Next up is a benchtop plasma treatment gantry. The buyers are contract shops that glue and print on moulded plastic parts. Today they treat the surface by hand, so the result depends on who holds the torch. They want a small three-axis machine that carries an atmospheric plasma jet over the part, plus the generator that feeds it. They run and repair their machines themselves, so a mechanic should reach all the electrics and change worn torch parts with hand tools.

It needs 300 x 300 mm of travel in the plane and 100 mm in height, at 500 mm/s and 300 mm/s, at full speed within 0.2 s and repeating to 0.1 mm. Part and fixture weigh up to 8 kg and stand up to 90 mm tall, and fixtures must go back in the same place. The vertical axis carries 2 kg, torch included. Both units stand side by side on a bench 1000 mm wide and 700 mm deep, hoses included, and weigh under 50 kg together. They get 220 V through IEC leads, 750 W in all, and shop air at 5 to 8 bar in a 6 mm hose; the jet's air is regulated to 2 bar. Our teach pendant has a nine-pin D-sub. Any stop button must kill both motion and arc, there must be no arc without air, and the torch mustn't drop onto the part when the power goes. There's plastic dust about. People will want to hang a lamp or extraction hose along the sides, on M6 slot nuts.

We'll build about 300 a year, as a mid-priced machine. We're a small metalworking and assembly shop: moulds don't pay at that volume, and our press brake can't close a deep U.

---

Reaching 500 mm/s in 0.2 s takes 2.5 m/s², so I size for 3. That gives three load cases.

- **Table:** with its 8 kg it weighs about 9.2 kg. That is 28 N to accelerate, plus 11 N allowed for seals and belt: 39 N.
- **Head:** with 2 kg on the vertical axis, torch included, it weighs about 7 kg, so 21 N, plus 14 N for seals, belt and hose drag: 35 N.
- **Vertical slide:** with the torch it weighs about 2.1 kg. I hang the full 2 kg on top of that, though the brief counts the torch inside it: 4.1 x 12.8 = 52 N, and 60 N with friction.

## Which half moves

A travelling bridge would always carry beam, columns and head, about 13 kg, with both sides driven in step. A single arm would hold the 7 kg head up to 370 mm out, which is 25 N m at its root. A fixed bridge over a moving table moves 9.2 kg at worst, on one belt. It costs depth, since 300 of travel and a 180 table need a long base, but the bench has the room.

The table's top is at 168 mm and the beam's underside at 374. The nozzle travels from 5 to 105 mm above the bare table, so a 90 mm part passes with 15 to spare. The Z housing's lower plate is higher still, at 318.

The Z motor lies behind the top of its housing, above the beam, where its weight works against the torch's.

## Keeping three axes square without a big mill

The base is two extruded side rails joined by three 20 mm square cross bars. The Y bed is bolted to the bars through the 2 mm deck. The columns, 34 x 100, stand on the rails' outer faces with the beam between them.

Seventeen 4 mm dowels set the frame square, so nobody has to align it with a dial gauge. Two round holes in each part would fight the scatter between them. At the column feet, the beam's ends, the head and the rear bar, the second dowel therefore goes into a slot 6 mm long that points at the first. It takes up ±1 mm along the line and still stops rotation. The screws carry the load.

Constant sections with long seats suit 6063 extrusion, with the seats for rails and blocks milled. That takes ten dies. The X carriage and Y saddle are milled from 6061 bar.

## Belts on steppers

A 10 mm pitch ball screw would turn at 3000 rpm for 500 mm/s, where a stepper has little torque left. A 20-tooth HTD 3M pulley moves 60 mm a turn, so 500 rpm is enough.

I count running torque as half of holding torque. At the 9.55 mm pitch radius, the 1.2 N m motors on X and Y give 62 N against 39 and 35. The 1.9 N m motor on Z gives 99 N against 60. Each belt is set to 40 N a span. With the clamp close to the motor, nearly the whole pull can come off the short span, so a belt may go loose at little more than 40 N; Y comes near that with its 39. On Z the weight always hangs from the short span, and both sides stay tight. At rest the two spans put 80 N on the shaft, 13.5 mm from the motor's face, where about 83 N is allowed. On Z the hanging weight can take that past 100 N near the top of travel, which is too much. X and Y pass the limit too, over most of their travel, when the belt pulls them hard toward the motor. Before release, all three need motors whose shafts are allowed 80 N plus the full pull at that distance: 115 N on X, 119 on Y and 140 on Z. These may be dearer or larger. The belt must be set with a gauge.

X and Y each run on two MGN12 rails 52 mm apart, with the belt between them. With 80 N on the table's side edge, 70 mm out, the outer rail carries 80 x 96 / 52 = 148 N over two blocks. At the table's corner one block takes 148 x 128 / 76 = 249 N, far below the 3.7 kN usual for an MGN12H. Z has one MGN15 rail beside its belt, 26.5 mm from the span that the clamp grips. A 60 N pull then makes 1.6 N m, or 21 N on each of two blocks 76 mm apart. The overhang asks more: with all 52 N taken at the torch's axis, 92 mm ahead of the rail's seat, it makes 4.8 N m, or 63 N on each block.

All three axes share one design of idler fork, belt clamp and home flag, which keeps the spares list short. Polyurethane bumpers stand 1 mm beyond each end of travel.

Z also has a power-off brake. Its 1 N m holds 105 N at the belt, against 40 N of hanging weight, and a spring carries part of that weight.

Fixed covers lie over the rails, and the carriages reach out through narrow slots beside them. That keeps most dust off, though it doesn't seal.

## Ten kilovolts inside a 36 mm barrel

The barrel and nozzle are turned from 303 stainless steel and earthed. The copper electrode screws into a brass holder in a PTFE insert. The insert nests 34 mm deep in an alumina tube, which gives about 40 mm of creepage. The nozzle's sleeve stands about 3 mm from the electrode, so the arc strikes there and not to the barrel. Six slanted 1.5 mm holes swirl the air.

For service, the nozzle unscrews on 21 mm flats, and an 8 mm socket then reaches the electrode through the barrel's mouth.

## The generator and its interlocks

The chassis is folded 1.5 mm steel. The lid covers the top and the right side. The left side is a separate panel over a seam strip, because our brake can't close a U that deep.

Air passes a regulator, pressure switch, valve and flow switch. The arc is enabled only when pressure and flow are both proven. Each stop button has two poles, one for the robot's drive relay and one for the generator, so either button stops both.

## Hoses, assembly and service

The head's wires climb inside the left column and cross to the head in a loop above the beam. The torch's conduit carries the live lead, return, earth and air tube. It is 520 mm long from gland to clip and needs 472 at the bottom of Z.

The Y stage, X stage, head and torch are each built on the bench and then dowelled or screwed on whole. The robot's electrics sit on a tray fixed to the rear panel. Four M4 screws free it, and it slides 400 mm out still plugged in. On a bench against a wall, the robot has to be turned round first.

The filter mats are changed from outside. The fan's is soft and slips out from under its guard; the other three stick on by their rims and peel off. The one under the robot's floor lies ahead of the front feet, so it is reached by pulling the robot forward over the bench's edge.

## Check against the brief

- **Travel and part height:** met, with 300 x 300 x 100 mm between the bumpers and 15 mm over a 90 mm part.
- **Loads:** force isn't shown, as the margins above assume half of holding torque at speed. The motors' curves at 24 V must give 0.37 N m at 500 rpm on Y and 0.57 at 300 rpm on Z. Missed on the motors' shafts, on all three axes. The model still has the motors whose shafts are allowed too little. Stronger ones have to be chosen, and their size checked against the mounts.
- **Speed, and 0.17 s to reach it:** to be tested, because stepper torque at 500 rpm on 24 V decides it.
- **Repeatability of 0.1 mm:** to be tested. A sixteenth step is 0.019 mm. An outer cross bar with 110 N on it sags about 0.12 mm if its ends are taken as hinged, though it does so the same way each time. The beam is open at the rear apart from a thin back plate, so twist is the other thing to measure. There are no encoders, so a lost step shows only at the next homing.
- **Fixtures:** not met yet. There are an M4 grid and two 4 mm dowel holes, but an m6 pin is up to 4.012 mm and jams in them. One must become a 4.02 mm hole and the other a slot, as on the frame.
- **Bench:** met. The cases span 802 mm, under 900 with the cable loop swung out, and the depth is about 620 with hoses.
- **Mass:** met. I budget 38 kg; adding up the pieces gives nearer 42.
- **Power:** 0.8 A and 2.6 A at 220 V make 748 W if the current is in step with the voltage. That is 2 W under the limit on estimated currents, with nothing to spare, so it proves nothing; the supplies' rectifiers draw more current than that. Input power must be measured at full load, and the inverter's share cut if it's over.
- **Air, IEC leads and pendant:** met, with a regulator for 6 mm hose that covers 2 bar, C14 inlets and a nine-pin D-sub.
- **M6 slot nuts:** open. The rails' slots are 8 mm wide at the mouth, 15 inside and 6 deep, and an M6 nut to suit has to be chosen. It slides in from behind with the rear panel off.
- **Stops and air interlock:** provided in the wiring, to be tested on every set. A drive relay that sticks closed would keep the motors live, so a second, monitored one is needed. An "arc lit" signal returns to the robot, but the software that halts the path without it isn't in the model yet.
- **Torch drop:** to be tested. I estimate 2 mm at full load before the brake bites, from rest. On the way down at 300 mm/s, each millisecond of delay adds 0.3 mm and braking 5 to 8 mm more, as the torch speeds up until the brake bites, so the speed near the part must be limited to suit.
- **Dust:** to be tested. The covers keep most of it off the guides. Plastic dust on mains and 10 kV parts can catch fire, so flame-retardant filter mats, 3 mm thick, cover the generator's fan and rear vents, and the vents in the robot's floor and rear panel. The beam's and the hood's vents have none, as only 24 V parts lie behind them. The fan pulls its mat inward, and through an open hole the mat could reach the rotor. The panel therefore has 8 mm slots there, with 2 mm ribs between them to hold the mat back. They leave about three quarters of an 82 mm hole open. Mats and ribs cost some cooling, so the temperatures behind them must be measured at full power.
- **Repair with hand tools:** met for the electrics and the torch's wear parts. A new belt takes longer, because the idler's pressed pin has to be driven out.
- **Cost:** not costed. No moulds are needed, but ten dies over 300 sets a year is the item to watch.

design.py (build123d, millimetres) builds the pieces and their assembly, and ends with product, the parts list, where each made piece names the folder of its shop programs. Its other words: bodies: what moves as one, the first standing still; joins: how the copies of a body hold; joints: a tree, each at 0 in the pose drawn; couples: gears, screws, belts and cables; springs: their two ends; cables: drawn only; order: each copy with the way it comes from, and how far; show: about six seconds of the product at work; carries: the load of its use; yearly: how many are made in a year; spec: the ratings, loads, sizes and flows of such a product; drives: what moves each axis; tools: tool points with their payload. Part 1 of 4:

FILE: design.py
"""Benchtop plasma treatment gantry: a 300 x 300 x 100 belt-driven robot, its torch and its generator."""
import math
from collections import defaultdict, namedtuple
from functools import cache

from build123d import *


RIGHT, LEFT, BACK, FRONT, UP, DOWN = (1, 0, 0), (-1, 0, 0), (0, 1, 0), (0, -1, 0), (0, 0, 1), (0, 0, -1)
PITCH = {2: 0.4, 3: 0.5, 4: 0.7, 5: 0.8, 6: 1.0}
CLEAR = {2: 2.4, 3: 3.4, 4: 4.5, 5: 5.5, 6: 6.6}
COUNTERBORE = {3: 6, 4: 8, 5: 9.5}
CLINCH_HOLE, STANDOFF_HOLE = {3: 4.2, 4: 5.4}, {3: 4.2, 4: 7.1}
DOWEL_L, DOWEL_OUT, DOWEL_TIGHT, DOWEL_SLIP = 12, 4, 3.98, 4.02  # ISO 2338 pins of 4 m6 and their reamed holes
DOWEL_SLOT_L = 6  # of two dowels in one joint, the second goes into an H9 slot that points at the first
CUT = Mode.SUBTRACT


def pm(size):
    return (-size, size)


def spots(x, y, z, out=UP):
    """Places on a face that looks toward out; each coordinate is a number or a row of numbers."""
    xs, ys, zs = (v if isinstance(v, (tuple, list, range)) else (v,) for v in (x, y, z))
    return [Plane((a, b, c), x_dir=BACK if out[0] else RIGHT, z_dir=out).location for a in xs for b in ys for c in zs]


def both_halves(half):
    return half + [(-p[0], *p[1:]) for p in reversed(half)]


# Base
BASE_HALF, BASE_BOTTOM, BASE_TOP = 220, 15, 125
RAIL_FRONT, RAIL_REAR, BASE_REAR = 10, 478, 490
SHEET, CHEEK_T, DECK_T, DECK_TOP, DECK_HALF = 1.5, 2, 2, 123, 197
FLOOR_TOP = BASE_BOTTOM + SHEET
RIB_Z, RIB_IN = (42, 82), 13
BAR, BAR_HALF, BAR_Y, BAR_SCREW_X = 20, 194, (96, 246, 396), 188  # cross bars under the deck
BAR_SCREW_Y, BAR_DOWEL_Y, BED_DOWEL_X = -4.5, 5, 36
BAR_SLOT_DEPTH = DOWEL_OUT + 1  # blind, so that the Y bed won't go onto a bar that is upside down
LOOM_X, LOOM_BORE, LOOM_REACH = 168, 16, 14  # clips under the outer bars, for the leads from the front
DECK_WINDOWS = [(pm(31), (18.5, 86)), (pm(25), (393, 433))]  # under the Y bed, for its motor and its sensor's lead
SHELF_Z = DECK_TOP - DECK_T - BAR
FLOOR_SCREW_Y, FOOT_Y, FOOT_IN = (25, 170, 320, 465), (60, 420), 15
# Side rail, from its outer face inward: T-slot for M6 nuts, deck lip
SIDE_RAIL = [(0, FLOOR_TOP), (24, FLOOR_TOP), (24, 24.5), (5, 24.5), (5, 36.5), (18, 36.5), (18, 47.5), (5, 47.5),
             (5, 76.5), (18, 76.5), (18, 87.5), (5, 87.5), (5, 96), (40, 96), (40, SHELF_Z), (5, SHELF_Z), (5, 113),
             (22.5, 113), (22.5, 118), (25.5, 118), (25.5, 120.7), (22.5, 120.7),
             (22.5, 123.3), (25.5, 123.3), (25.5, BASE_TOP), (15.5, BASE_TOP), (15.5, 122.5), (19, 122.5),
             (19, 116.5), (4, 116.5), (4, 122.5), (7.5, 122.5), (7.5, BASE_TOP), (0, BASE_TOP, 1)]
LIP_Y, LIP_TOP, LIP_BOTTOM, STRIP_Y, NOSE_WALL = -45, 85, 65, -35, 2.5
NOSE_HALF = BASE_HALF - CHEEK_T
NOSE_SKIN = [(RAIL_FRONT, BASE_TOP), (0, BASE_TOP, 5), (LIP_Y, LIP_TOP, 5), (LIP_Y, LIP_BOTTOM, 1), (STRIP_Y, LIP_BOTTOM, 1),
             (STRIP_Y, BASE_BOTTOM, 1)]
NOSE = NOSE_SKIN + [(-32.5, BASE_BOTTOM), (-32.5, FLOOR_TOP), (-25, FLOOR_TOP), (-25, 22.7), (-32.5, 22.7), (-32.5, 75),
                    (-42.5, 75), (-42.5, 83.9, 2.5), (-2, 119.9), (-2, 115.5), (5, 115.5),
                    (5, 122.5), (RAIL_FRONT, 122.5)]
NOSE_PORTS = [(1.5, 119), (-39.5, 70.5), (-29, 19.6)]
SLOPE = math.degrees(math.atan2(BASE_TOP - LIP_TOP, -LIP_Y))
PANEL = Pos(0, LIP_Y / 2, (BASE_TOP + LIP_TOP) / 2) * Rot(SLOPE, 0, 0)
PANEL_ROW = [PANEL * Pos(17 + 49 * k, 0) for k in range(4)]
PANEL_BUTTONS, PANEL_STOP = PANEL_ROW[:2] + PANEL_ROW[3:], PANEL_ROW[2:3]
BUTTON_HOLE, STOP_HOLE, BUSH_HOLE = 19.5, 16.5, 20
STRIP_Z, ROCKER_X, PENDANT_X = 34.5, 143, -143
ROCKER_CUTOUT, PENDANT_CUTOUT, PENDANT_SCREWS = (28, 22), (19, 11), 25  # KCD4 rocker; D-sub shell size E
INLET_CUTOUT, INLET_SCREWS = (28, 32), 36  # IEC 60320 C14 with fuse drawer
INLET_X, REMOTE_X, REAR_Z = 140, -120, 62
TRAY_HALF, TRAY_Y, TRAY_Z = 168, (36, RAIL_REAR), BASE_BOTTOM + 8  # the tray slides out with the rear panel
TRAY_TOP = TRAY_Z + SHEET
TRAY_POST_X, TRAY_CATCH_Y, TRAY_REST_Y, TRAY_SLOT = 158, 48, (250, 460), 4.4
TRAY_FLANGE, TRAY_SCREW_X, TRAY_SCREW_Z = 20, (-105, 0, 105), 35
DRIVER_X, DRIVER_Y, DRIVER_SCREWS = -115, (103, 225, 347), 112
SUPPLY_AT, SUPPLY_SCREWS, RELAY_AT, RELAY_SCREWS = (104, 300), 78, (10, 300), 60
BOARD_T, MOTION_BOARD, MOTION_AT, BOARD_EDGE = 1.6, (130, 90), (35, 115), 5
# Earth points, on the outer face of each panel and looking inward; the lug's barrel points along their -x
HALF_TURN = Rot(0, 0, 180)
MAIN_EARTH, FLOOR_EARTH = Pos(100, 425, TRAY_Z) * HALF_TURN, Pos(184, 465, BASE_BOTTOM) * Rot(0, 0, 90)
TRAY_BAR, EARTH_WAYS, EARTH_BAR_SCREWS = Pos(110, 185, TRAY_TOP) * HALF_TURN, range(-25, 26, 10), pm(37)
DECK_EARTH = spots(45, 440, DECK_TOP, DOWN)[0] * HALF_TURN
PANEL_EARTH, = spots(110, RAIL_REAR + SHEET, 108, FRONT)
NOSE_EARTH, = spots(90, STRIP_Y + NOSE_WALL, 70, BACK)
MOTION_PLUGS = {"supply": (48, 37), "relay": (35, 37), "brake": (22, 37), "remote": (5, 37), "Y home": (-13, 37), "X home": (-28, 37),
                "Z home": (-43, 37), "Z step": (-58, -22), "X step": (-58, 0), "Y step": (-58, 22), "pendant": (-42, -37),
                "start": (-18, -37), "pause": (2, -37), "stop": (22, -37), "home": (42, -37)}

# Bridge
COLUMN_W, COLUMN_D, COLUMN_Y, COLUMN_WALL, CAP_T = 34, 100, 355, 4, 2
COLUMN_Z = (BASE_BOTTOM + CAP_T, 468)
COLUMN = [(0, 0, 1), (COLUMN_W, 0, 1), (COLUMN_W, COLUMN_D, 1), (0, COLUMN_D, 1), (0, 31), (0.6, 31), (0.6, 29), (0, 29)]
COLUMN_ROOM = [(COLUMN_WALL, 3), (26, 3), (26, 9), (31.5, 9), (31.5, 69), (26, 69), (26, 77), (31.5, 77), (31.5, 97),
               (COLUMN_WALL, 97)]
CAP_SCREW_X, CAP_SCREW_Y, COLUMN_SCREW_Y = 29.5, (5, 73), (20, 85)
FOOT_DOWELS, BEAM_DOWEL_W = list(zip((9, 73), RIB_Z)), -3.5
# The front dowel places the column. The rear one sets it upright, in an H9 slot that points at the front one
FOOT_HOLE, FOOT_SLOT = FOOT_DOWELS
FOOT_SLOT_ANGLE = math.degrees(math.atan2(FOOT_SLOT[1] - FOOT_HOLE[1], FOOT_SLOT[0] - FOOT_HOLE[0]))
RISER_LOW, RISER_HIGH = (407, 62), (418, 420)  # cable holes of the left column, y and z
BEAM_Z, BEAM_HALF, BEAM_FRONT, BEAM_REAR = 420, 46, 24, -71
BEAM_PORT_V, BEAM_PORT_W, BEAM_BACK_SCREWS = 37.5, (-11.5, -65.5), (-190, 0, 190)
BEAM_HOLE, BEAM_SLOT = [(BEAM_FRONT - BEAM_DOWEL_W, BEAM_Z + v) for v in pm(BEAM_PORT_V)]  # for its dowels in each column
LOOP_W, LOOP_BUSH_U, LOOP_HOLDER_U, HOLDER_SCREWS = -39, -189, -110, 32
X_COVER = [(-38.5, 0), (38.5, 0), (38.5, 1.6, 1), (0, 6, 300), (-38.5, 1.6, 1)]
X_COVER_SCREW_V, X_COVER_SPOT = 15, 3

# Each axis has its own frame: u along the travel, v across
Drive = namedtuple("Drive", "travel pose motor idler v home motor_l torque")
Y_DRIVE = Drive(travel=300, pose=9, motor=196.5, idler=-193.5, v=0, home=-1, motor_l=56, torque=1200)
X_DRIVE = Drive(travel=300, pose=-25, motor=187.5, idler=-193.5, v=0, home=-1, motor_l=56, torque=1200)
Z_DRIVE = Drive(travel=100, pose=27, motor=106.5, idler=-106.5, v=16.5, home=1, motor_l=76, torque=1900)
BED_BACK, BED_TOP, CHANNEL, POCKET = -6, 1, -1.5, -4
Y_MIDDLE, Z_MIDDLE, X_PAD = 246, 463, 33
Y_AXIS = Plane((0, Y_MIDDLE, DECK_TOP - BED_BACK), x_dir=FRONT, z_dir=UP).location
X_AXIS = Plane((0, COLUMN_Y + BEAM_FRONT, BEAM_Z), x_dir=RIGHT, z_dir=FRONT).location
Z_AXIS = Plane((X_DRIVE.pose, COLUMN_Y + BEAM_FRONT - X_PAD + BED_BACK, Z_MIDDLE), x_dir=UP, z_dir=FRONT).location
Guide = namedtuple("Guide", "width height length pitch sink block_w block_l under top screws tapped")
MGN12 = Guide(12, 8, 430, 25, 4.5, 27, 45.4, 3, 13, 20, 3.5)
MGN15 = Guide(15, 10, 270, 40, 4.5, 32, 58.8, 4, 16, 25, 4)
TWIN_V, TWIN_BLOCK_U, TWIN_SCREW_U = pm(26), pm(38), range(-200, 201, 2 * MGN12.pitch)
Z_RAIL_V, Z_BLOCK_U, Z_SCREW_U = (-19.5,), pm(38), range(-120, 121, MGN15.pitch)
MOTOR, BRAKE_L, MOTOR_FLANGE, MOTOR_SCREWS, PILOT, PILOT_BORE, SHAFT = 56.4, 28, 5, 47.14, 38.1, 38.2, 8  # NEMA 23
TEETH, BELT_PITCH, BELT_W, FLANGE_GAP, FLANGE_T = 20, 3, 15, 17, 0.7  # HTD 3M, flanges to ISO 13050
PITCH_R = TEETH * BELT_PITCH / math.tau
PULLEY_R, TOOTH_R, BELT_BACK, TIP_R, FLANGE_R, PULLEY_SCREW_W = 9.17, 8.9, 10.4, 8, 11, (3.5, 11.5)
FORK_W, FORK_TOP, FORK_END, FORK_NOSE, FORK_THROAT, FORK_CHEEK, FORK_LEAD = 23, 19, -23, 6, -14, 2, 0.8
FORK_LOCK, LOCK_SLOT, JACK_W, THROAT_R = (-18.5, 6), 7.4, 14, 3.1
CLAMP_L, CLAMP_TOP, CLAMP_V, CLAMP_SLOT, CLAMP_PLATE_T = 24, 19.5, (-19, -0.5), 5.5, 3
CLAMP_SCREWS, SIDE_SCREW_U, JAW_SCREW_W, FLAG_W, BELT_SQUEEZE, DIMPLE = (7, -4.2), 6, 11.5, 6, 0.15, 1
# The idler's hub has 0.2 of play in the fork. The pin slips through it, and its end is pressed into the lower cheek up to the shoulder
HUB_L, HUB_D, PIN_HOLES = 18.8, 7.6, (4, 5)
IDLER_PIN = [(1.8, 0), (2.015, 0.4), (2.015, FORK_CHEEK), (2.3, FORK_CHEEK), (2.49, FORK_CHEEK + 0.4), (2.49, FORK_TOP - POCKET)]
# The flag trips the sensor 2 before the end of travel; the bumpers meet the carriage 1 after it, and have 5.5 to stop it in
SENSOR_GAP, SENSOR_BEAM, SENSOR_SCREWS, FLAG_LEAD = 18.5, 3, (9.2, 4), 2
WEB_TOP, BUMPER_L, BUMPER_W, END_T = 22, 17, 17.5, 8
# Underside of the X and Y carriages: milled seats for the blocks, with a shoulder on one side, and a tunnel for the belt
TUNNEL_HALF, SEAT_V, SHOULDER_W = 12, (-40, TWIN_V[1] + MGN12.block_w / 2), 10
TWIN_UNDERSIDE = [(SEAT_V[0], SHOULDER_W), (SEAT_V[0], MGN12.top), (-TUNNEL_HALF, MGN12.top), (-TUNNEL_HALF, CLAMP_TOP),
                  (TUNNEL_HALF, CLAMP_TOP), (TUNNEL_HALF, MGN12.top), (SEAT_V[1], MGN12.top), (SEAT_V[1], SHOULDER_W)]
CLAMP_POCKET, KEY_WAY = (pm(15), (-19.5, -8), 2.6), (pm(9), (-76, -33))

# Y stage
TRACK_HALF, TRACK_L, TRACK_TOP = 58, 448, 24.5
BED_PORT, COVER_PORT = (45, 2), (54, 20.5)
Y_BED = both_halves([(TRACK_HALF, BED_BACK), (TRACK_HALF, 9), (55.5, 9), (55.5, BED_TOP), (49.5, BED_TOP), (49.5, 7), (40.5, 7),
                     (40.5, BED_TOP), (19.5, BED_TOP), (19.5, CHANNEL)])
Y_COVER = both_halves([(50.5, 23), (50.5, 17), (TRACK_HALF, 17), (TRACK_HALF, TRACK_TOP, 1)])
SADDLE_L, SADDLE_HALF, SADDLE_TOP, SKIRT_V, SKIRT_W = 112, 69, 31, (49.5, 59), 16
Y_SADDLE = TWIN_UNDERSIDE + both_halves([(SADDLE_HALF, SHOULDER_W), (SADDLE_HALF, SADDLE_TOP), (SKIRT_V[1], SADDLE_TOP),
                                         (SKIRT_V[1], SKIRT_W), (SKIRT_V[0], SKIRT_W), (SKIRT_V[0], WEB_TOP)])
TABLE, TABLE_SCREWS, TABLE_GRID, TABLE_DOWELS = (180, 140, 8), (24, 64), 25, (-75, 50)

# X stage
BEAM = both_halves([(32, BED_BACK), (32, -17), (43, -17), (43, -60), (32, -60), (32, BEAM_REAR), (BEAM_HALF, BEAM_REAR, 1),
                    (BEAM_HALF, BEAM_FRONT, 1), (43, BEAM_FRONT), (43, BED_TOP), (19.5, BED_TOP), (19.5, CHANNEL)])
# The carriage's ears reach past the beam, so that the head is screwed on from behind
CARRIAGE_L, CARRIAGE_HALF, TROUGH_HALF, EAR_L, EAR_HALF, EAR_W, HEAD_SCREWS = 104, 42.25, 39.25, 86, 59, 25, (36.5, 53)
EAR_ROOT = 48
X_CARRIAGE = TWIN_UNDERSIDE + both_halves([(CARRIAGE_HALF, SHOULDER_W), (CARRIAGE_HALF, EAR_W), (EAR_HALF, EAR_W), (EAR_HALF, X_PAD),
                                           (TROUGH_HALF, X_PAD), (TROUGH_HALF, WEB_TOP)])
EAR_NOTCHES, NOTCH_R = [((p * EAR_L / 2, p * 62), (q * EAR_ROOT, q * 68)) for p in (-1, 1) for q in (-1, 1)], 6.2

# Z stage
HOUSING_HALF, HOUSING_L, HOUSING_FRONT = 48, 274, 45
Z_HOUSING = [(-HOUSING_HALF, BED_BACK, 1), (HOUSING_HALF, BED_BACK, 1), (HOUSING_HALF, HOUSING_FRONT, 1), (44, HOUSING_FRONT),
             (44, BED_TOP), (29, BED_TOP), (29, CHANNEL), (-3, CHANNEL), (-3, BED_TOP), (-44, BED_TOP), (-44, HOUSING_FRONT),
             (-HOUSING_HALF, HOUSING_FRONT, 1)]
Z_END_V, Z_END_W, Z_BUMPER_V, Z_BUMPER_W = (-39, -14, 33.5), -2.8, (-26.5, -12.5), 19
Z_COVER_HALF, Z_COVER_T, Z_COVER_SCREW_V = 39.5, 2, 14
Z_SADDLE_L, Z_PAD, Z_SEAT_V, Z_SHOULDER_W, Z_TUNNEL_V = 138, 54, Z_RAIL_V[0] - MGN15.block_w / 2, 13.5, (-3, 29)
SPRING_V, SPRING_TOP_U, SPRING_LOW_U, SPRING_W, SPRING_D, SPRING_WIRE = 36.5, 119, -62, 8.5, 11, 0.9
BOBBIN_D, BOBBIN_L, BOBBIN_GROOVE = 7, 10, (6.5, 8.5, 5)
SPRING_L = SPRING_TOP_U - Z_DRIVE.pose - SPRING_LOW_U - BOBBIN_D
HOOD_U, HOOD_HALF, HOOD_L, HOOD_WALL = 96, 49, 106, 2.5
HOOD = [(-HOOD_HALF, -HOUSING_HALF, 1), (HOOD_HALF, -HOUSING_HALF, 1), (HOOD_HALF, HOUSING_HALF, 1), (-HOOD_HALF, HOUSING_HALF, 1)]
HOOD_ROOM = [(-46.5, -35.5), (-39.5, -35.5), (-39.5, -45.5), (4.5, -45.5), (4.5, -35.5), (11.5, -35.5), (11.5, -45.5),
             (46.5, -45.5), (46.5, 45.5), (-39.5, 45.5), (-39.5, 35.5), (-46.5, 35.5)]
HOOD_PORTS, CLIP_SCREWS = [(-43, -39), (-43, 39), (8, -39)], (-32, (12, 26))
HEAD_EARTH = spots(64, -32, BED_BACK, DOWN)[0] * HALF_TURN  # in the hood
CLIP_RING, CLIP_TILT = (45, -50), 25
SOCKET_HOLE, SOCKET_U, SOCKET_W = 26, 31, LOOP_W - X_PAD + BED_BACK  # where the loop enters the hood
PLATE_T, TOOL_PLATE_U, TOOL_PLATE_HALF = 8, (-123, 73), 53
TOOL_SCREW_U, TOOL_SCREW_V, SPARE_U, SPARE_V = range(-44, 59, 34), 46, range(-118, -41, 38), 32
ODD_HOLES = [(66, -35, 5), (58, -27, 3)]
TORCH_PLATE_U, TORCH_PLATE_HALF, TORCH_PLATE_SCREWS = (-108, 20), 29, ((-96, -39, 4), 24.5)

# Torch, along its own axis from the underside of the block
BLOCK_HALF, BLOCK_BACK, BLOCK_H, BLOCK_U, BLOCK_SCREWS = 20, 22, 130, -104, (14, (45, 105))
SEAT_D, SEAT_L, BLOCK_BORE, GLAND_THREAD, GLAND_DEPTH = 32, 37, 28, 25, 14
# Two screws, with thread sealant, draw the barrel against its seat. Their tips key the insert, and the torch plate covers their heads
LOCK_Z, LOCK_SEAT = (6.5, 16.5), (4.2, 9.5)
EARTH_Z, EARTH_POCKET, EARTH_FLOOR, EARTH_LEAD_X = (62, 78), ((-12, 18.6), 11, 3.1), 16.5, -8.5
TORCH_RETURN, TORCH_EARTH = TORCH_LUGS = spots(BLOCK_SCREWS[0], EARTH_FLOOR, EARTH_Z, BACK)
TORCH_LEADS = {"live": (4.8, -1, 0), "return": (2.5, -5, -4), "earth": (2.5, -5, 4), "air": (6, 6, 0)}  # size, and place in the glands
BARREL = [(12, -100), (17.5, -52), (18, -45), (18, 0), (15.98, 0), (15.98, 29.5), (15.5, 30)]
BARREL_GROOVES, GROOVE_W = [(11.5 + 0.9 * k, -94 + 8 * k) for k in range(6)], 3.15
BARREL_BORE, LINER_BORE, BARREL_STEP, NOZZLE_THREAD, NOZZLE_DEPTH = 26, 24, -71, 16, 12
BARREL_INSIDE = [(BARREL_BORE / 2 + 0.5, 30), (BARREL_BORE / 2, 28.5), (BARREL_BORE / 2, -1)]
# The liner runs from the insert to past the electrode's tip: 40 of creepage to the barrel, either way. The nozzle's sleeve reaches
# into it, so the arc strikes over 3 to the nozzle and is blown down to its mouth. The nozzle's thread takes anti-seize paste
LINER = (20, 23.8, 70)
NOZZLE = [(3.25, -36), (3.25, -25), (7, -25), (11.5, -10), (11.5, 0), (7.2, 0), (7.2, 2), (8, 2), (8, 9.3), (7.3, 10), (7.3, 33.5), (6.8, 34)]
NOZZLE_BORES, ORIFICE, NOZZLE_FLATS = ((11, 22), (8, -16)), 4, 21
# The insert is one piece: flange, body, stem and the collar whose slanted holes swirl the air
INSERT = [(9.6, -65), (9.95, -64.4), (9.95, -30.5), (12.4, -30.5), (12.95, -29), (12.95, 0), (15.9, 0), (15.9, 7)]
STEM_D, COLLAR_T, AIR_HOLES, SWIRL = 14, 6, (6, 8, 1.5), 30
STEM_Z = (INSERT[0][1] + COLLAR_T, INSERT[2][1])
INSERT_GROOVE, AIR_R, AIR_WAY, NIPPLE_L, NIPPLE_BORE = (-8, -6, 23.6), 8.5, (4.2, 38), 10, 2.5
# The holder hangs by its head, and two flats key it in the insert's slot. It stands 0.2 proud, so the electrode tightens on metal
HOLDER_D, KEY_SLOT, KEY_R, KEY_L = 10, (pm(5.3), pm(3.5)), 2.1, 15.8
HOLDER_L, HOLDER_FLATS, HOLDER_KEY, HOLDER_GROOVE, HOLDER_THREAD, SOLDER_CUP = 28, 6.9, 16, (22, 23.5, 8.4), 9.5, (2, 5)
HOLDER = [(4, 0), (4.7, 0.7), (4.7, HOLDER_KEY), (4.95, HOLDER_KEY), (4.95, HOLDER_L - 0.5), (4.5, HOLDER_L)]
HOLDER_Z = BARREL[-1][1] + INSERT[0][1] + KEY_L - HOLDER_KEY
# With the nozzle off, an 8 socket reaches the electrode through the barrel's mouth
ELECTRODE = [(1.5, -34.5), (3.9, -25), (3.9, -16), (4.5, -15.4), (4.5, -8), (5.5, -8), (5.5, 0), (2.5, 0), (2.5, 7.5), (2, 8)]
ELECTRODE_RELIEF, ELECTRODE_FLATS, ELECTRODE_HEX = (0, 1.5, 3.8), 8, (ELECTRODE[2][1], ELECTRODE[4][1])

# Generator, from the middle of its front at bench level
GENERATOR = Pos(-413, -2, 0) * Rot(0, 0, 2)
CASE_HALF, CASE_D, CASE_BOTTOM, CASE_TOP, LID_T, FLANGE = 121.5, 392, 12, 260, 1.2, 20
CHASSIS_HALF, CHASSIS_TOP, CHASSIS_Y, CASE_FLOOR = CASE_HALF - LID_T, CASE_TOP - LID_T, (1, CASE_D - 1), CASE_BOTTOM + SHEET
CONTROL_X, GAUGE_Z, STOP_Z, BUTTON_Z = -76, 211, 158, (111.5, 65)
GAUGE_HOLE, GAUGE_SCREW_R = 42, 24.5
GAUGE_RING_D, GAUGE_RING_T = 58, 3  # tapped ring behind the panel
FAN_AT, FAN, FAN_T, FAN_SCREWS, FAN_HOLE, GUARD_WIRE = (48, 78), 92, 25, 82.5, 82, 1.6  # 92 mm fan
# Filter mats: the fan's fills the room under the legs of its guard, and the others reach 6 past the slots that they cover
MAT_T, FAN_MAT_D, CASE_MAT, FLOOR_MAT, REAR_MAT = 3.2, 88, (146, 82), (256, 48), (184, 62)
LID_SEAM = 236  # the left side is a panel of its own, as the brake cannot close so deep a U
SEAM_STRIP, SEAM_SCREWS = (344, 36), spots(-CASE_HALF, (56, CASE_D / 2, CASE_D - 56), (LID_SEAM + 10, LID_SEAM - 10), LEFT)
HANDLE_Y, HANDLE_SCREWS, HANDLE_H = 196, 170, 9
HANDLE_BAR = (20, 346, 8)  # under the lid, it takes the weight to the end walls
LID_SCREWS = (spots(0, (13, CASE_D - 13), CASE_TOP)
              + [at for side in (-1, 1) for y, z in (((13, CASE_D - 13), 225), ((60, CASE_D - 60), 24))
                 for at in spots(side * CASE_HALF, y, z, (side, 0, 0))])
CASE_FEET = spots(pm(92), (30, CASE_D - 30), CASE_BOTTOM, DOWN)
# Units on the generator's floor: place, screw size, screws about that place
Unit = namedtuple("Unit", "x y screw xs ys")
INVERTER, TRANSFORMER = Unit(48, 130, 4, pm(40), pm(70)), Unit(52, 285, 4, pm(35), pm(35))
SMALL_SUPPLY, PRESSURE = Unit(-78, 215, 3, 0, pm(27.5)), Unit(-85, 315, 3, 0, pm(8))
VALVE, FLOW = Unit(-25, 212, 4, pm(8), 0), Unit(-25, 285, 3, 0, pm(8))
CONTACTOR = Pos(45, 358, CASE_FLOOR) * Rot(0, 0, 90)
INTERLOCK_BOARD, INTERLOCK_AT = (90, 80), (-60, 115)
INTERLOCK_PLUGS = {"supply": (-30, 33), "pressure": (-19, 33), "valve": (-8, 33), "flow": (3, 33), "remote": (22, 33),
                   "stop": (-26, -33), "start": (-12, -33), "fan": (-1, -33), "contactor": (10, -33), "inverter": (25, -33)}
CASE_GLAND, CASE_INLET, CASE_REMOTE, REGULATOR_AT = (-25, 60), (-75, 200), (-15, 200), (98, 122)
CASE_EARTH, CASE_BAR = Pos(-55, 283, CASE_BOTTOM), spots(50, CHASSIS_Y[1] - SHEET, 228, FRONT)[0]
LID_EARTH, SIDE_EARTH = (at * HALF_TURN for at in spots(-CASE_HALF, 280, (246, 200), RIGHT))
SINK_EARTH = spots(-48, 50, 5, LEFT)[0] * Rot(0, 0, 90)  # on the foot of the inverter's heat sink
CASE_VENTS = spots(range(-90, 41, 10), CHASSIS_Y[1], 135, BACK)


# Features. Each works on the part that is being built
def outline(points):
    """A face through corners (x, y) or (x, y, radius)."""
    with BuildSketch() as sketch:
        Polygon(*[p[:2] for p in points], align=None)
        for x, y, radius in (p for p in points if len(p) == 3):
            fillet(sketch.vertices().sort_by_distance((x, y, 0))[0], radius)
    return sketch.sketch


def prism(points, axis, span, mode=Mode.ADD):
    """An outline drawn out along X (points are y, z), Y (x, z) or Z (x, y)."""
    plane = {"X": Plane.YZ.offset(min(span)), "Y": Plane.XZ.offset(-max(span)), "Z": Plane.XY.offset(min(span))}[axis]
    extrude(plane * outline(points), abs(span[1] - span[0]), dir=plane.z_dir, mode=mode)


def corners(a, b, radius=0):
    return [(p, q, radius) if radius else (p, q) for p, q in ((a[0], b[0]), (a[1], b[0]), (a[1], b[1]), (a[0], b[1]))]


def about(middle, size):
    return (middle - size / 2, middle + size / 2)


def block(x, y, z, mode=Mode.ADD, radius=0):
    prism(corners(x, y, radius), "Z", z, mode)


def turned(points, mode=Mode.ADD):
    revolve(Plane.XZ * outline(points), Axis.Z, mode=mode)


def solid_of(profile, mode=Mode.ADD):
    turned([(0, profile[0][1]), *profile, (0, profile[-1][1])], mode)


def ring(bore, outside, z, mode=Mode.ADD):
    turned(corners((bore / 2, outside / 2), z), mode)


def hexagon(flats, z, mode=Mode.ADD):
    reach = flats / math.sqrt(3)
    prism([(reach * math.cos(k * math.pi / 3), reach * math.sin(k * math.pi / 3)) for k in range(6)], "Z", z, mode)


def spanner_flats(across, count, z):
    with Locations((0, 0, z[0])):
        with PolarLocations(across / 2, count, 90):
            Box(across, across, z[1] - z[0], align=(Align.MIN, Align.CENTER, Align.MIN), mode=CUT)


def lifted(places, by):
    return [at * Pos(0, 0, by) for at in places]


def behind(places, thickness):
    """The same places on the far face of a wall."""
    return [at * Pos(0, 0, -thickness) * Rot(180, 0, 0) for at in places]


def boss(places, d, height):
    with Locations(*places):
        Cylinder(d / 2, height, align=(Align.CENTER, Align.CENTER, Align.MIN))


def drill(places, d, depth):
    with Locations(*places):
        Cylinder(d / 2, depth, align=(Align.CENTER, Align.CENTER, Align.MAX), mode=CUT)


def drill_blind(places, d, depth):
    drill(places, d, depth)
    with Locations(*lifted(places, -depth)):
        Cone(0, d / 2, 0.3 * d, align=(Align.CENTER, Align.CENTER, Align.MAX), mode=CUT)


def tap_blind(places, size, depth):
    drill(places, size, depth)
    drill(places, size - PITCH[size], depth + 3 * PITCH[size])


def counterbore(places, size, depth, sink):
    drill(places, CLEAR[size], depth)
    drill(places, COUNTERBORE[size], sink)


def countersink(places, size, depth):
    drill(places, CLEAR[size], depth)
    with Locations(*places):
        Cone(size / 2, 1.12 * size, 0.62 * size, align=(Align.CENTER, Align.CENTER, Align.MAX), mode=CUT)


def slots(places, length, width, depth, angle=0):
    with BuildSketch(*places) as sketch:
        SlotOverall(length, width, rotation=angle)
    extrude(sketch.sketch, -depth, mode=CUT)


def folded(path, t, radius=None):
    """The section of a sheet whose outer face follows the path, which has square corners that all turn one way."""
    radius = radius or t
    points = [Vector(p) for p in path]
    ways = [(b - a).normalized() for a, b in zip(points, points[1:])]
    inward = [ways[0].cross(ways[1]).cross(way) * t for way in ways]
    inner = [p + a + b for p, a, b in zip(points, [Vector()] + inward, inward + [Vector()])]
    return [path[0], *[(*p, radius + t) for p in path[1:-1]], path[-1], (inner[-1].X, inner[-1].Y),
            *[(p.X, p.Y, radius) for p in inner[-2:0:-1]], (inner[0].X, inner[0].Y)]


def board_posts(size, at=(0, 0), z=0):
    return spots(about(at[0], size[0] - 2 * BOARD_EDGE), about(at[1], size[1] - 2 * BOARD_EDGE), z)


def unit_screws(unit):
    return [Pos(unit.x, unit.y, CASE_BOTTOM) * at for at in spots(unit.xs, unit.ys, 0, DOWN)]


def motor_screws(drive, w):
    return spots(about(drive.motor, MOTOR_SCREWS), about(drive.v, MOTOR_SCREWS), w, DOWN)


def tooth_phase(drive):
    """How far the belt has run on from having a tooth square to each pulley."""
    return (drive.pose + BELT_PITCH / 2 - drive.idler) % BELT_PITCH


def sensor_place(drive):
    return Pos(drive.home * (drive.travel / 2 + SENSOR_GAP), drive.v, CHANNEL) * Rot(0, 0, 90 - 90 * drive.home)


def sensor_screws(drive):
    return [sensor_place(drive) * at for at in spots(SENSOR_SCREWS[0], pm(SENSOR_SCREWS[1]), 0)]


def sensor_lead(drive):
    return drive.home * (drive.travel / 2 + SENSOR_GAP - 1.5), drive.v + 4.5


def fork_pocket(drive):
    """It is open toward the bed's end."""
    return (drive.idler - 40, drive.idler + 13), about(drive.v, FORK_W + 0.2), 5.1


def fork_locks(drive):
    """The Y fork has none, as the base lies behind its bed: a jack screw locks it from outside."""
    return [] if drive is Y_DRIVE else spots(drive.idler + FORK_LOCK[0], about(drive.v, 2 * FORK_LOCK[1]), BED_BACK, DOWN)


def clamp_key_holes(drive, v):
    """With the carriage parked here, a straight key passes over the rail and between the blocks to the belt clamp."""
    return spots(about(drive.pose, 2 * SIDE_SCREW_U), v, JAW_SCREW_W, FRONT)


def earth_bar_screws(bar):
    return [bar * at for at in spots(EARTH_BAR_SCREWS, 0, -SHEET, DOWN)]


def rail_seat(guide, v):
    """Across the seat: the outer side is the shoulder that the rail lies against."""
    side = math.copysign(1, v)
    return tuple(sorted((v + side * guide.width / 2, v - side * (guide.width / 2 + 1))))


def bed_cuts(drive, length, guide, rails, screws):
    """Rail seats, and all that the drive needs in a bed."""
    for v in rails:
        block(pm(length / 2), rail_seat(guide, v), (0, BED_TOP), CUT)
    drill(spots(screws, rails, 0), 3, -BED_BACK)
    drill(spots(drive.motor, drive.v, BED_TOP), PILOT_BORE, BED_TOP - BED_BACK)  # NEMA 23 pilot and hole square
    drill(motor_screws(drive, BED_BACK), 4, BED_TOP - BED_BACK)
    drill(sensor_screws(drive), 2, CHANNEL - BED_BACK)
    drill(spots(*sensor_lead(drive), CHANNEL), 5.5, CHANNEL - BED_BACK)
    u, v, radius = fork_pocket(drive)
    block(u, v, (POCKET, CHANNEL), CUT, radius)
    for at in fork_locks(drive):
        slots([at], LOCK_SLOT, CLEAR[3], POCKET - BED_BACK)


def block_screws(guide, blocks, rails):
    return [at for u in blocks for v in rails for at in spots(about(u, guide.screws), about(v, guide.screws), WEB_TOP)]


def clamp_screws(drive):
    return spots(pm(CLAMP_SCREWS[0]), drive.v + CLAMP_SCREWS[1], WEB_TOP)


def twin_carriage_cuts(drive):
    block(*CLAMP_POCKET[:2], (MGN12.top, CLAMP_TOP), CUT, CLAMP_POCKET[2])
    block(*KEY_WAY, (SHOULDER_W, MGN12.top), CUT)
    counterbore(block_screws(MGN12, TWIN_BLOCK_U, TWIN_V), 3, WEB_TOP - MGN12.top, 4)
    countersink(clamp_screws(drive), 3, WEB_TOP - CLAMP_TOP)


def inlet_cuts(x, y, z):
    prism(corners(about(x, INLET_CUTOUT[0]), about(z, INLET_CUTOUT[1]), 2), "Y", (y - SHEET, y), CUT)
    drill(spots(about(x, INLET_SCREWS), y, z, BACK), CLEAR[3], SHEET)


# Made pieces: base
def side_rail(cable_hole):
    """The left rail, with its outer face at x = 0."""
    with BuildPart() as part:
        prism(SIDE_RAIL, "Y", (RAIL_FRONT, RAIL_REAR))
        drill(spots(0, [COLUMN_Y + y for y in COLUMN_SCREW_Y], RIB_Z, LEFT), 6, 18)
        drill([at for y, z in FOOT_DOWELS for at in spots(0, COLUMN_Y + y, z, LEFT)], DOWEL_TIGHT, 18)
        drill(spots(BASE_HALF - BAR_SCREW_X, [y + BAR_SCREW_Y for y in BAR_Y], SHELF_Z), CLEAR[5], 5)
        drill(spots(BASE_HALF - BAR_SCREW_X, [y + BAR_DOWEL_Y for y in BAR_Y[::2]], SHELF_Z), DOWEL_SLIP, 5)
        drill(spots(FOOT_IN, FLOOR_SCREW_Y, FLOOR_TOP, DOWN), 4, 8)
        drill(spots(FOOT_IN, FOOT_Y, FLOOR_TOP, DOWN), 6, 8)
        tap_blind(spots(RIB_IN, RAIL_FRONT, RIB_Z, FRONT) + spots(RIB_IN, RAIL_REAR, RIB_Z, BACK), 4, 10)
        if cable_hole:
            drill(spots(0, *RISER_LOW, LEFT), BUSH_HOLE, 5)
    return part.part


def make_left_side_rail():
    return side_rail(True)


def make_right_side_rail():
    return mirror(side_rail(False), Plane.YZ)


@cache
def make_cross_bar():
    with BuildPart() as part:
        block(pm(BAR_HALF), pm(BAR / 2), (0, BAR))
        drill(spots(pm(BAR_SCREW_X), BAR_SCREW_Y, BAR), 5, BAR)
        drill(spots(pm(BAR_SCREW_X), BAR_DOWEL_Y, BAR), DOWEL_TIGHT, BAR)
        drill(spots(BED_DOWEL_X, 0, BAR), DOWEL_SLIP, BAR)
        slots(spots(-BED_DOWEL_X, 0, BAR), DOWEL_SLOT_L, DOWEL_SLIP, BAR_SLOT_DEPTH)
        drill(spots(pm(LOOM_X - LOOM_REACH), 0, BAR), 4, BAR)
        drill(spots(pm(BED_PORT[0]), 0, BAR), CLEAR[5], BAR)
    return part.part


def bed_dowels(z, out=UP):
    """Two square the Y bed to the rear bar, and the third squares the frame to the bed."""
    return spots(pm(BED_DOWEL_X), BAR_Y[-1], z, out) + spots(BED_DOWEL_X, BAR_Y[0], z, out)


def make_deck():
    with BuildPart() as part:
        block(pm(DECK_HALF), (RAIL_FRONT + 0.2, RAIL_REAR - 0.2), (0, DECK_T), radius=1)
        drill(spots(pm(BED_PORT[0]), BAR_Y, DECK_T), CLEAR[5], DECK_T)
        drill([Pos(0, 0, DECK_T - DECK_TOP) * at for at in lifted([DECK_EARTH], DECK_T)], 4, DECK_T)
        drill(bed_dowels(DECK_T), CLEAR[5], DECK_T)
        for x, y in DECK_WINDOWS:
            block(x, y, (0, DECK_T), CUT, 2)
    return part.part


def floor_screws(ys):
    return spots(pm(BASE_HALF - FOOT_IN), ys, BASE_BOTTOM, DOWN)


def make_floor():
    with BuildPart() as part:
        block(pm(NOSE_HALF - 0.3), (STRIP_Y + NOSE_WALL + 0.3, RAIL_REAR - 0.2), (0, SHEET), radius=1)
        drill(spots(pm(BASE_HALF - FOOT_IN), FLOOR_SCREW_Y, SHEET), CLEAR[4], SHEET)
        drill(spots(pm(BASE_HALF - FOOT_IN), FOOT_Y, SHEET), CLEAR[6], SHEET)
        drill(spots(pm(TRAY_POST_X), (TRAY_CATCH_Y, *TRAY_REST_Y), SHEET), STANDOFF_HOLE[4], SHEET)
        drill(lifted([FLOOR_EARTH], SHEET - BASE_BOTTOM), 4, SHEET)
        slots(spots(range(-120, 121, 12), 10, SHEET), 36, 4, SHEET, 90)  # air inlets
    return part.part


def driver_screws(z):
    return [at for y in DRIVER_Y for at in spots(DRIVER_X, about(y, DRIVER_SCREWS), z)]


def relay_screws(z):
    return spots(RELAY_AT[0], about(RELAY_AT[1], RELAY_SCREWS), z)


def make_tray():
    with BuildPart() as part:
        prism(folded([(TRAY_Y[0], 0), (TRAY_Y[1], 0), (TRAY_Y[1], TRAY_FLANGE)], SHEET), "X", pm(TRAY_HALF))
        drill(spots(TRAY_SCREW_X, TRAY_Y[1], TRAY_SCREW_Z - TRAY_Z, BACK), CLINCH_HOLE[4], SHEET)
        mouth = both_halves([(6, TRAY_Y[0]), (TRAY_SLOT / 2, TRAY_Y[0] + 6), (TRAY_SLOT / 2, TRAY_CATCH_Y + 3, 2)])
        for x in pm(TRAY_POST_X):  # slots that run under the heads of the catches
            prism([(x + p[0], *p[1:]) for p in mouth], "Z", (0, SHEET), CUT)
        drill(lifted([MAIN_EARTH], SHEET - TRAY_Z), 4, SHEET)
        drill([Pos(0, 0, -TRAY_Z) * at for at in earth_bar_screws(TRAY_BAR)], CLEAR[4], SHEET)
        drill(driver_screws(SHEET), CLINCH_HOLE[3], SHEET)
        drill(relay_screws(SHEET), CLINCH_HOLE[4], SHEET)
        drill(spots(SUPPLY_AT[0], about(SUPPLY_AT[1], SUPPLY_SCREWS), SHEET), CLEAR[3], SHEET)
        drill(board_posts(MOTION_BOARD, MOTION_AT, SHEET), STANDOFF_HOLE[3], SHEET)
    return part.part


def make_rear_panel():
    depth = BASE_REAR - RAIL_REAR
    with BuildPart() as part:
        prism(folded([(depth, BASE_BOTTOM), (0, BASE_BOTTOM), (0, BASE_TOP), (depth, BASE_TOP)], SHEET), "X", pm(BASE_HALF))
        drill(spots(pm(BASE_HALF - RIB_IN), SHEET, RIB_Z, BACK), CLEAR[4], SHEET)
        drill(spots(TRAY_SCREW_X, SHEET, TRAY_SCREW_Z, BACK), CLEAR[4], SHEET)
        inlet_cuts(INLET_X, SHEET, REAR_Z)
        drill(lifted([Pos(0, -RAIL_REAR) * PANEL_EARTH], SHEET), 4, SHEET)
        drill(spots(REMOTE_X, SHEET, REAR_Z, BACK), STOP_HOLE, SHEET)
        slots(spots(range(-84, 85, 12), SHEET, 75, BACK), 50, 4, SHEET, 90)  # air outlets
    return part.part


def make_nose():
    wall = (STRIP_Y, STRIP_Y + NOSE_WALL)
    with BuildPart() as part:
        prism(NOSE, "X", pm(NOSE_HALF))
        tap_blind([at for side in (-1, 1) for y, z in NOSE_PORTS for at in spots(side * NOSE_HALF, y, z, (side, 0, 0))], 3, 7)
        drill(PANEL_BUTTONS, BUTTON_HOLE, 3)
        drill(PANEL_STOP, STOP_HOLE, 3)
        tap_blind([NOSE_EARTH], 4, 6)
        for x, (width, height) in ((ROCKER_X, ROCKER_CUTOUT), (PENDANT_X, PENDANT_CUTOUT)):
            prism(corners(about(x, width), about(STRIP_Z, height), 1.6), "Y", wall, CUT)
        drill(spots(about(PENDANT_X, PENDANT_SCREWS), STRIP_Y, STRIP_Z, FRONT), CLEAR[3], NOSE_WALL)
    return part.part


def make_left_cheek():
    flange = (RIB_Z[0] - 10, RIB_Z[1] + 10)
    with BuildPart() as part:
        prism(NOSE_SKIN + [(RAIL_FRONT, BASE_BOTTOM)], "X", (0, CHEEK_T))
        block((0, CHEEK_T), (RAIL_FRONT - 5, RAIL_FRONT), (flange[0] - 2, flange[1] + 2), CUT)
        prism(folded([(0, 0), (0, RAIL_FRONT), (21, RAIL_FRONT)], CHEEK_T), "Z", flange)
        drill([at for y, z in NOSE_PORTS for at in spots(0, y, z, LEFT)], CLEAR[3], CHEEK_T)
        drill(spots(RIB_IN, RAIL_FRONT, RIB_Z, BACK), CLEAR[4], CHEEK_T)
    return part.part


def make_right_cheek():
    return mirror(make_left_cheek(), Plane.YZ)


# Made pieces: bridge
def column_screws(x):
    """Four into the side rail, four into the beam."""
    return (spots(x, COLUMN_SCREW_Y, RIB_Z, RIGHT)
            + spots(x, [BEAM_FRONT - w for w in BEAM_PORT_W], about(BEAM_Z, 2 * BEAM_PORT_V), RIGHT))


def column(idler_side):
    """A column with its inner face at x = 0 and its front at y = 0."""
    with BuildPart() as part:
        prism(COLUMN, "Z", COLUMN_Z)
        prism(COLUMN_ROOM, "Z", COLUMN_Z, CUT)
        drill(column_screws(COLUMN_WALL), CLEAR[6], COLUMN_WALL)
        drill(column_screws(COLUMN_W), 11, 2.5)  # key holes
        drill(spots(0, *FOOT_HOLE, LEFT), DOWEL_SLIP, COLUMN_WALL)
        slots(spots(COLUMN_WALL, *FOOT_SLOT, RIGHT), DOWEL_SLOT_L, DOWEL_SLIP, COLUMN_WALL, FOOT_SLOT_ANGLE)
        drill(spots(0, *BEAM_HOLE, LEFT), DOWEL_SLIP, COLUMN_WALL)
        slots(spots(COLUMN_WALL, *BEAM_SLOT, RIGHT), DOWEL_SLOT_L, DOWEL_SLIP, COLUMN_WALL, 90)
        tap_blind(spots(CAP_SCREW_X, CAP_SCREW_Y, COLUMN_Z[1]) + spots(CAP_SCREW_X, CAP_SCREW_Y, COLUMN_Z[0], DOWN), 3, 7)
        drill(spots(CAP_SCREW_X, 0, about(BEAM_Z, 2 * X_COVER_SCREW_V), FRONT), 3, 9)
        drill(spots(14, 0, about(BEAM_Z, 77), FRONT), 8, 3)  # sight holes to the beam screws
        drill(spots(0, BEAM_FRONT - BUMPER_W, [BEAM_Z + v for v in TWIN_V], LEFT), 3, COLUMN_WALL)
        if idler_side:
            drill(spots(0, BEAM_FRONT - BELT_W / 2, BEAM_Z, LEFT), CLEAR[4], COLUMN_WALL)
            drill(spots(COLUMN_W, BEAM_FRONT - BELT_W / 2, BEAM_Z, RIGHT), 8, 2.5)
            drill([at for y, z in (RISER_LOW, RISER_HIGH) for at in spots(0, y - COLUMN_Y, z, LEFT)], BUSH_HOLE, COLUMN_WALL)
    return part.part


def make_right_column():
    return column(False)


def make_left_column():
    return mirror(column(True), Plane.YZ)


@cache
def make_column_cap():
    with BuildPart() as part:
        block((0, COLUMN_W), (0, COLUMN_D), pm(CAP_T / 2), radius=1)
        drill(spots(CAP_SCREW_X, CAP_SCREW_Y, CAP_T / 2), CLEAR[3], CAP_T)
    return part.part


def holder_screws(v):
    return spots(LOOP_HOLDER_U, v, about(LOOP_W, HOLDER_SCREWS), BACK)


def beam_dowels():
    return [at for side in (-1, 1) for at in spots(side * BASE_HALF, pm(BEAM_PORT_V), BEAM_DOWEL_W, (side, 0, 0))]

def make_beam():
    with BuildPart() as part:
        prism(BEAM, "X", pm(BASE_HALF))
        bed_cuts(X_DRIVE, 2 * BASE_HALF, MGN12, TWIN_V, TWIN_SCREW_U)
        for side in (-1, 1):
            tap_blind(spots(side * BASE_HALF, pm(BEAM_PORT_V), BEAM_PORT_W, (side, 0, 0)), 6, 14)
        tap_blind(spots(BEAM_BACK_SCREWS, pm(BEAM_PORT_V), BEAM_REAR, DOWN), 3, 7.5)
        drill(spots(LOOP_BUSH_U, BEAM_HALF, LOOP_W, BACK), BUSH_HOLE, 3)
        drill(holder_screws(BEAM_HALF), 3, 3)
        drill(beam_dowels(), DOWEL_TIGHT, DOWEL_L - DOWEL_OUT + 1)
        drill_blind(beam_dowels(), 3.8, DOWEL_L - DOWEL_OUT + 1.5)
        drill(clamp_key_holes(X_DRIVE, -BEAM_HALF), CLEAR[4], 3)
    return part.part


def make_beam_back():
    with BuildPart() as part:
        block(pm(BASE_HALF - 0.5), pm(BEAM_HALF - 1), (0, SHEET), radius=1)
        drill(spots(BEAM_BACK_SCREWS, pm(BEAM_PORT_V), SHEET), CLEAR[3], SHEET)
        slots(spots(range(150, 211, 10), 0, SHEET), 44, 4, SHEET, 90)  # vents behind the X motor
    return part.part


def x_cover_screws(w):
    return spots(pm(BASE_HALF + CAP_SCREW_X), pm(X_COVER_SCREW_V), w)


def make_x_cover():
    with BuildPart() as part:
        prism(X_COVER, "X", pm(BASE_HALF + COLUMN_W))
        counterbore(x_cover_screws(5), 3, 5, 5 - X_COVER_SPOT)
    return part.part


def make_x_carriage():
    with BuildPart() as part:
        prism(X_CARRIAGE, "X", pm(CARRIAGE_L / 2))
        twin_carriage_cuts(X_DRIVE)
        drill(spots(pm(HEAD_SCREWS[0]), pm(HEAD_SCREWS[1]), X_PAD), CLEAR[5], X_PAD - EAR_W)
        drill(spots(0, pm(HEAD_SCREWS[1]), X_PAD), DOWEL_TIGHT, X_PAD - EAR_W)
        for u, v in EAR_NOTCHES:
            block(u, v, (EAR_W, X_PAD), CUT, NOTCH_R)
    return part.part


# Made pieces: Y stage
def make_y_bed():
    with BuildPart() as part:
        prism(Y_BED, "X", pm(TRACK_L / 2))
        bed_cuts(Y_DRIVE, TRACK_L, MGN12, TWIN_V, TWIN_SCREW_U)
        drill(spots([Y_MIDDLE - y for y in BAR_Y], pm(BED_PORT[0]), BED_BACK, DOWN), 5, 13)
        drill([Y_AXIS.inverse() * at for at in bed_dowels(DECK_TOP, DOWN)], DOWEL_TIGHT, BED_TOP - BED_BACK)
        for side in (-1, 1):
            tap_blind(spots(side * TRACK_L / 2, pm(BED_PORT[0]), BED_PORT[1], (side, 0, 0)), 4, 9.5)
    return part.part


def make_y_cover():
    with BuildPart() as part:
        prism(Y_COVER, "X", pm(TRACK_L / 2))
        for side in (-1, 1):
            tap_blind(spots(side * TRACK_L / 2, pm(COVER_PORT[0]), COVER_PORT[1], (side, 0, 0)), 3, 7)
    return part.part


def y_end_plate(idler_end):
    with BuildPart() as part:
        block(pm(TRACK_HALF), (BED_BACK, TRACK_TOP), (0, END_T), radius=1)
        drill(spots(pm(BED_PORT[0]), BED_PORT[1], END_T), CLEAR[4], END_T)
        drill(spots(pm(COVER_PORT[0]), COVER_PORT[1], END_T), CLEAR[3], END_T)
        tap_blind(spots(TWIN_V, BUMPER_W, 0, DOWN), 3, 5)
        if idler_end:  # for the belt's tension screw and jack screw
            drill(spots(0, BELT_W / 2, END_T), CLEAR[4], END_T)
            drill(spots(0, JACK_W, END_T), 4, END_T)
    return part.part


def make_y_end_plate():
    return y_end_plate(False)


def make_y_rear_plate():
    return y_end_plate(True)


def make_y_saddle():
    with BuildPart() as part:
        prism(Y_SADDLE, "X", pm(SADDLE_L / 2))
        twin_carriage_cuts(Y_DRIVE)
        tap_blind(spots(pm(TABLE_SCREWS[0]), pm(TABLE_SCREWS[1]), SADDLE_TOP), 5, 10.5)
    return part.part


def make_table():
    length, width, t = TABLE
    with BuildPart() as part:
        block(pm(length / 2), pm(width / 2), (0, t), radius=2)
        counterbore(spots(pm(TABLE_SCREWS[0]), pm(TABLE_SCREWS[1]), t), 5, t, 5)
        drill(spots([TABLE_GRID * k for k in range(-2, 3)], (-TABLE_GRID, 0, TABLE_GRID), t), 4, t)
        drill(spots(TABLE_DOWELS[0], pm(TABLE_DOWELS[1]), t), 4, t)  # reamed for a fixture's dowels
    return part.part


# Made pieces: the drive set that all three axes share
def fork_lead_ins():
    """The chamfer at the tip of each cheek, as its two ends."""
    return [((FORK_NOSE - FORK_LEAD, w), (FORK_NOSE, w + out * FORK_LEAD)) for w, out in ((POCKET + FORK_CHEEK, -1), (FORK_TOP - FORK_CHEEK, 1))]


@cache
def make_idler_fork():
    with BuildPart() as part:
        block((FORK_END, FORK_NOSE), pm(FORK_W / 2), (POCKET, FORK_TOP))
        prism(corners((FORK_THROAT, 12), (POCKET + FORK_CHEEK, FORK_TOP - FORK_CHEEK), THROAT_R), "Y", pm(FORK_W / 2), CUT)
        for inner, outer in fork_lead_ins():
            prism([inner, outer, (FORK_NOSE, inner[1])], "Y", pm(FORK_W / 2), CUT)
        drill(spots(0, 0, POCKET, DOWN), PIN_HOLES[0], FORK_CHEEK)
        drill(spots(0, 0, FORK_TOP), PIN_HOLES[1], FORK_CHEEK)
        drill(spots(FORK_END, 0, BELT_W / 2, LEFT), 4, FORK_THROAT - FORK_END)
        tap_blind(spots(FORK_LOCK[0], pm(FORK_LOCK[1]), POCKET, DOWN), 3, 7)
    return part.part


@cache
def make_idler_pin():
    with BuildPart() as part:
        solid_of(IDLER_PIN)
    return part.part


def clamp_teeth():
    return [BELT_PITCH * (k + 0.5) for k in range(-4, 4)]


@cache
def make_belt_clamp():
    with BuildPart() as part:
        block(pm(CLAMP_L / 2), CLAMP_V, (-1, CLAMP_TOP))
        drill(spots(clamp_teeth(), -TOOTH_R, -1, DOWN), 2, BELT_W + 1.5)  # gaps for HTD 3M teeth
        block(pm(CLAMP_L / 2), (-TOOTH_R - CLAMP_SLOT, -TOOTH_R), (-1, BELT_W + 0.5), CUT)
        tap_blind(spots(pm(CLAMP_SCREWS[0]), CLAMP_SCREWS[1], CLAMP_TOP), 3, 6.5)
        tap_blind(spots(pm(SIDE_SCREW_U), CLAMP_V[1], FLAG_W, BACK), 3, 4.8)
        drill(spots(pm(SIDE_SCREW_U), CLAMP_V[0], JAW_SCREW_W, FRONT), 3, 5)
    return part.part


@cache
def make_clamp_plate():
    with BuildPart() as part:
        block(pm(CLAMP_L / 2), pm(BELT_W / 2), (0, CLAMP_PLATE_T), radius=1)
        drill(spots(pm(SIDE_SCREW_U), JAW_SCREW_W - BELT_W / 2, CLAMP_PLATE_T), 3.2, DIMPLE)  # the set screws' tips keep it in place
    return part.part


@cache
def make_home_flag():
    with BuildPart() as part:
        block((-11, SENSOR_GAP + SENSOR_BEAM + FLAG_LEAD), pm(3.5), pm(0.5), radius=1)
        drill(spots(pm(SIDE_SCREW_U), 0, 0.5), CLEAR[3], 1)
    return part.part


# Made pieces: Z stage
def head_holes(v):
    return spots(about(BEAM_Z - Z_MIDDLE, 2 * HEAD_SCREWS[1]), v, BED_BACK, DOWN)


def hood_screws():
    return [Pos(HOOD_U + u, v, BED_TOP) for u, v in HOOD_PORTS]


def make_z_housing():
    with BuildPart() as part:
        prism(Z_HOUSING, "X", pm(HOUSING_L / 2))
        bed_cuts(Z_DRIVE, HOUSING_L, MGN15, Z_RAIL_V, Z_SCREW_U)
        drill(head_holes(pm(HEAD_SCREWS[0])), 5, BED_TOP - BED_BACK)
        lower, upper = head_holes(0)
        drill([upper], DOWEL_SLIP, CHANNEL - BED_BACK)
        slots([lower], DOWEL_SLOT_L, DOWEL_SLIP, CHANNEL - BED_BACK)
        drill([HEAD_EARTH], 4, BED_TOP - BED_BACK)
        drill(clamp_key_holes(Z_DRIVE, -HOUSING_HALF), CLEAR[4], 4)
        countersink(hood_screws(), 3, BED_TOP - BED_BACK)
        drill(spots(SPRING_TOP_U, SPRING_V, BED_TOP), 3, BED_TOP - BED_BACK)
        for side in (-1, 1):
            tap_blind(spots(side * HOUSING_L / 2, Z_END_V, Z_END_W, (side, 0, 0)), 3, 7)
    return part.part


def z_end_plate(side):
    """Seen from outside; side is 1 for the top and -1 for the bottom."""
    with BuildPart() as part:
        block(pm(HOUSING_HALF), (BED_BACK, HOUSING_FRONT), (0, END_T), radius=1)
        drill(spots([side * v for v in Z_END_V], Z_END_W, END_T), CLEAR[3], END_T)
        drill(spots([side * v for v in Z_BUMPER_V], Z_BUMPER_W, END_T), 3, END_T)
        tap_blind(spots(pm(Z_COVER_SCREW_V), HOUSING_FRONT, END_T / 2, BACK), 3, 7)
        if side < 0:
            drill(spots(-Z_DRIVE.v, BELT_W / 2, END_T), CLEAR[4], END_T)
    return part.part


def make_z_top_plate():
    return z_end_plate(1)


def make_z_bottom_plate():
    return z_end_plate(-1)


def z_cover_screws(w):
    return spots(pm((HOUSING_L + END_T) / 2), pm(Z_COVER_SCREW_V), w)


def make_z_cover():
    with BuildPart() as part:
        block(pm(HOUSING_L / 2 + END_T), pm(Z_COVER_HALF), (0, Z_COVER_T), radius=1)
        drill(z_cover_screws(Z_COVER_T), CLEAR[3], Z_COVER_T)
    return part.part


def z_saddle_section(stock=0.0):
    """The extrusion carries stock on the seats of blocks, clamp and tool plate."""
    (left, right), shoulder, seat = Z_TUNNEL_V, Z_SEAT_V + stock, MGN15.top - stock
    return [(-43.25, Z_SHOULDER_W), (shoulder, Z_SHOULDER_W), (shoulder, seat), (left, seat), (left, CLAMP_TOP - stock),
            (right, CLAMP_TOP - stock), (right, seat), (43.25, seat),
            *both_halves([(43.25, 46), (51, 46), (51, Z_PAD + stock), (40.25, Z_PAD + stock), (40.25, WEB_TOP)])]


def make_z_saddle():
    with BuildPart() as part:
        prism(z_saddle_section(), "X", pm(Z_SADDLE_L / 2))
        counterbore(block_screws(MGN15, Z_BLOCK_U, Z_RAIL_V), 3, WEB_TOP - MGN15.top, 3)
        countersink(clamp_screws(Z_DRIVE), 3, WEB_TOP - CLAMP_TOP)
        drill(spots(SPRING_LOW_U, SPRING_V, WEB_TOP), 3, WEB_TOP - MGN15.top)
        drill(spots(TOOL_SCREW_U, pm(TOOL_SCREW_V), Z_PAD), 4, 8)
    return part.part


@cache
def make_spring_post():
    with BuildPart() as part:
        ring(CLEAR[3], BOBBIN_D, (0, BOBBIN_L))
        ring(BOBBIN_GROOVE[2], BOBBIN_D, BOBBIN_GROOVE[:2], CUT)
    return part.part


def make_z_spring():
    # Drawn between its posts; its hooks reach on round them, and it pulls with 6 to 16 N
    with BuildPart() as part:
        ring(SPRING_D - 2 * SPRING_WIRE, SPRING_D, (0, SPRING_L))
    return part.part
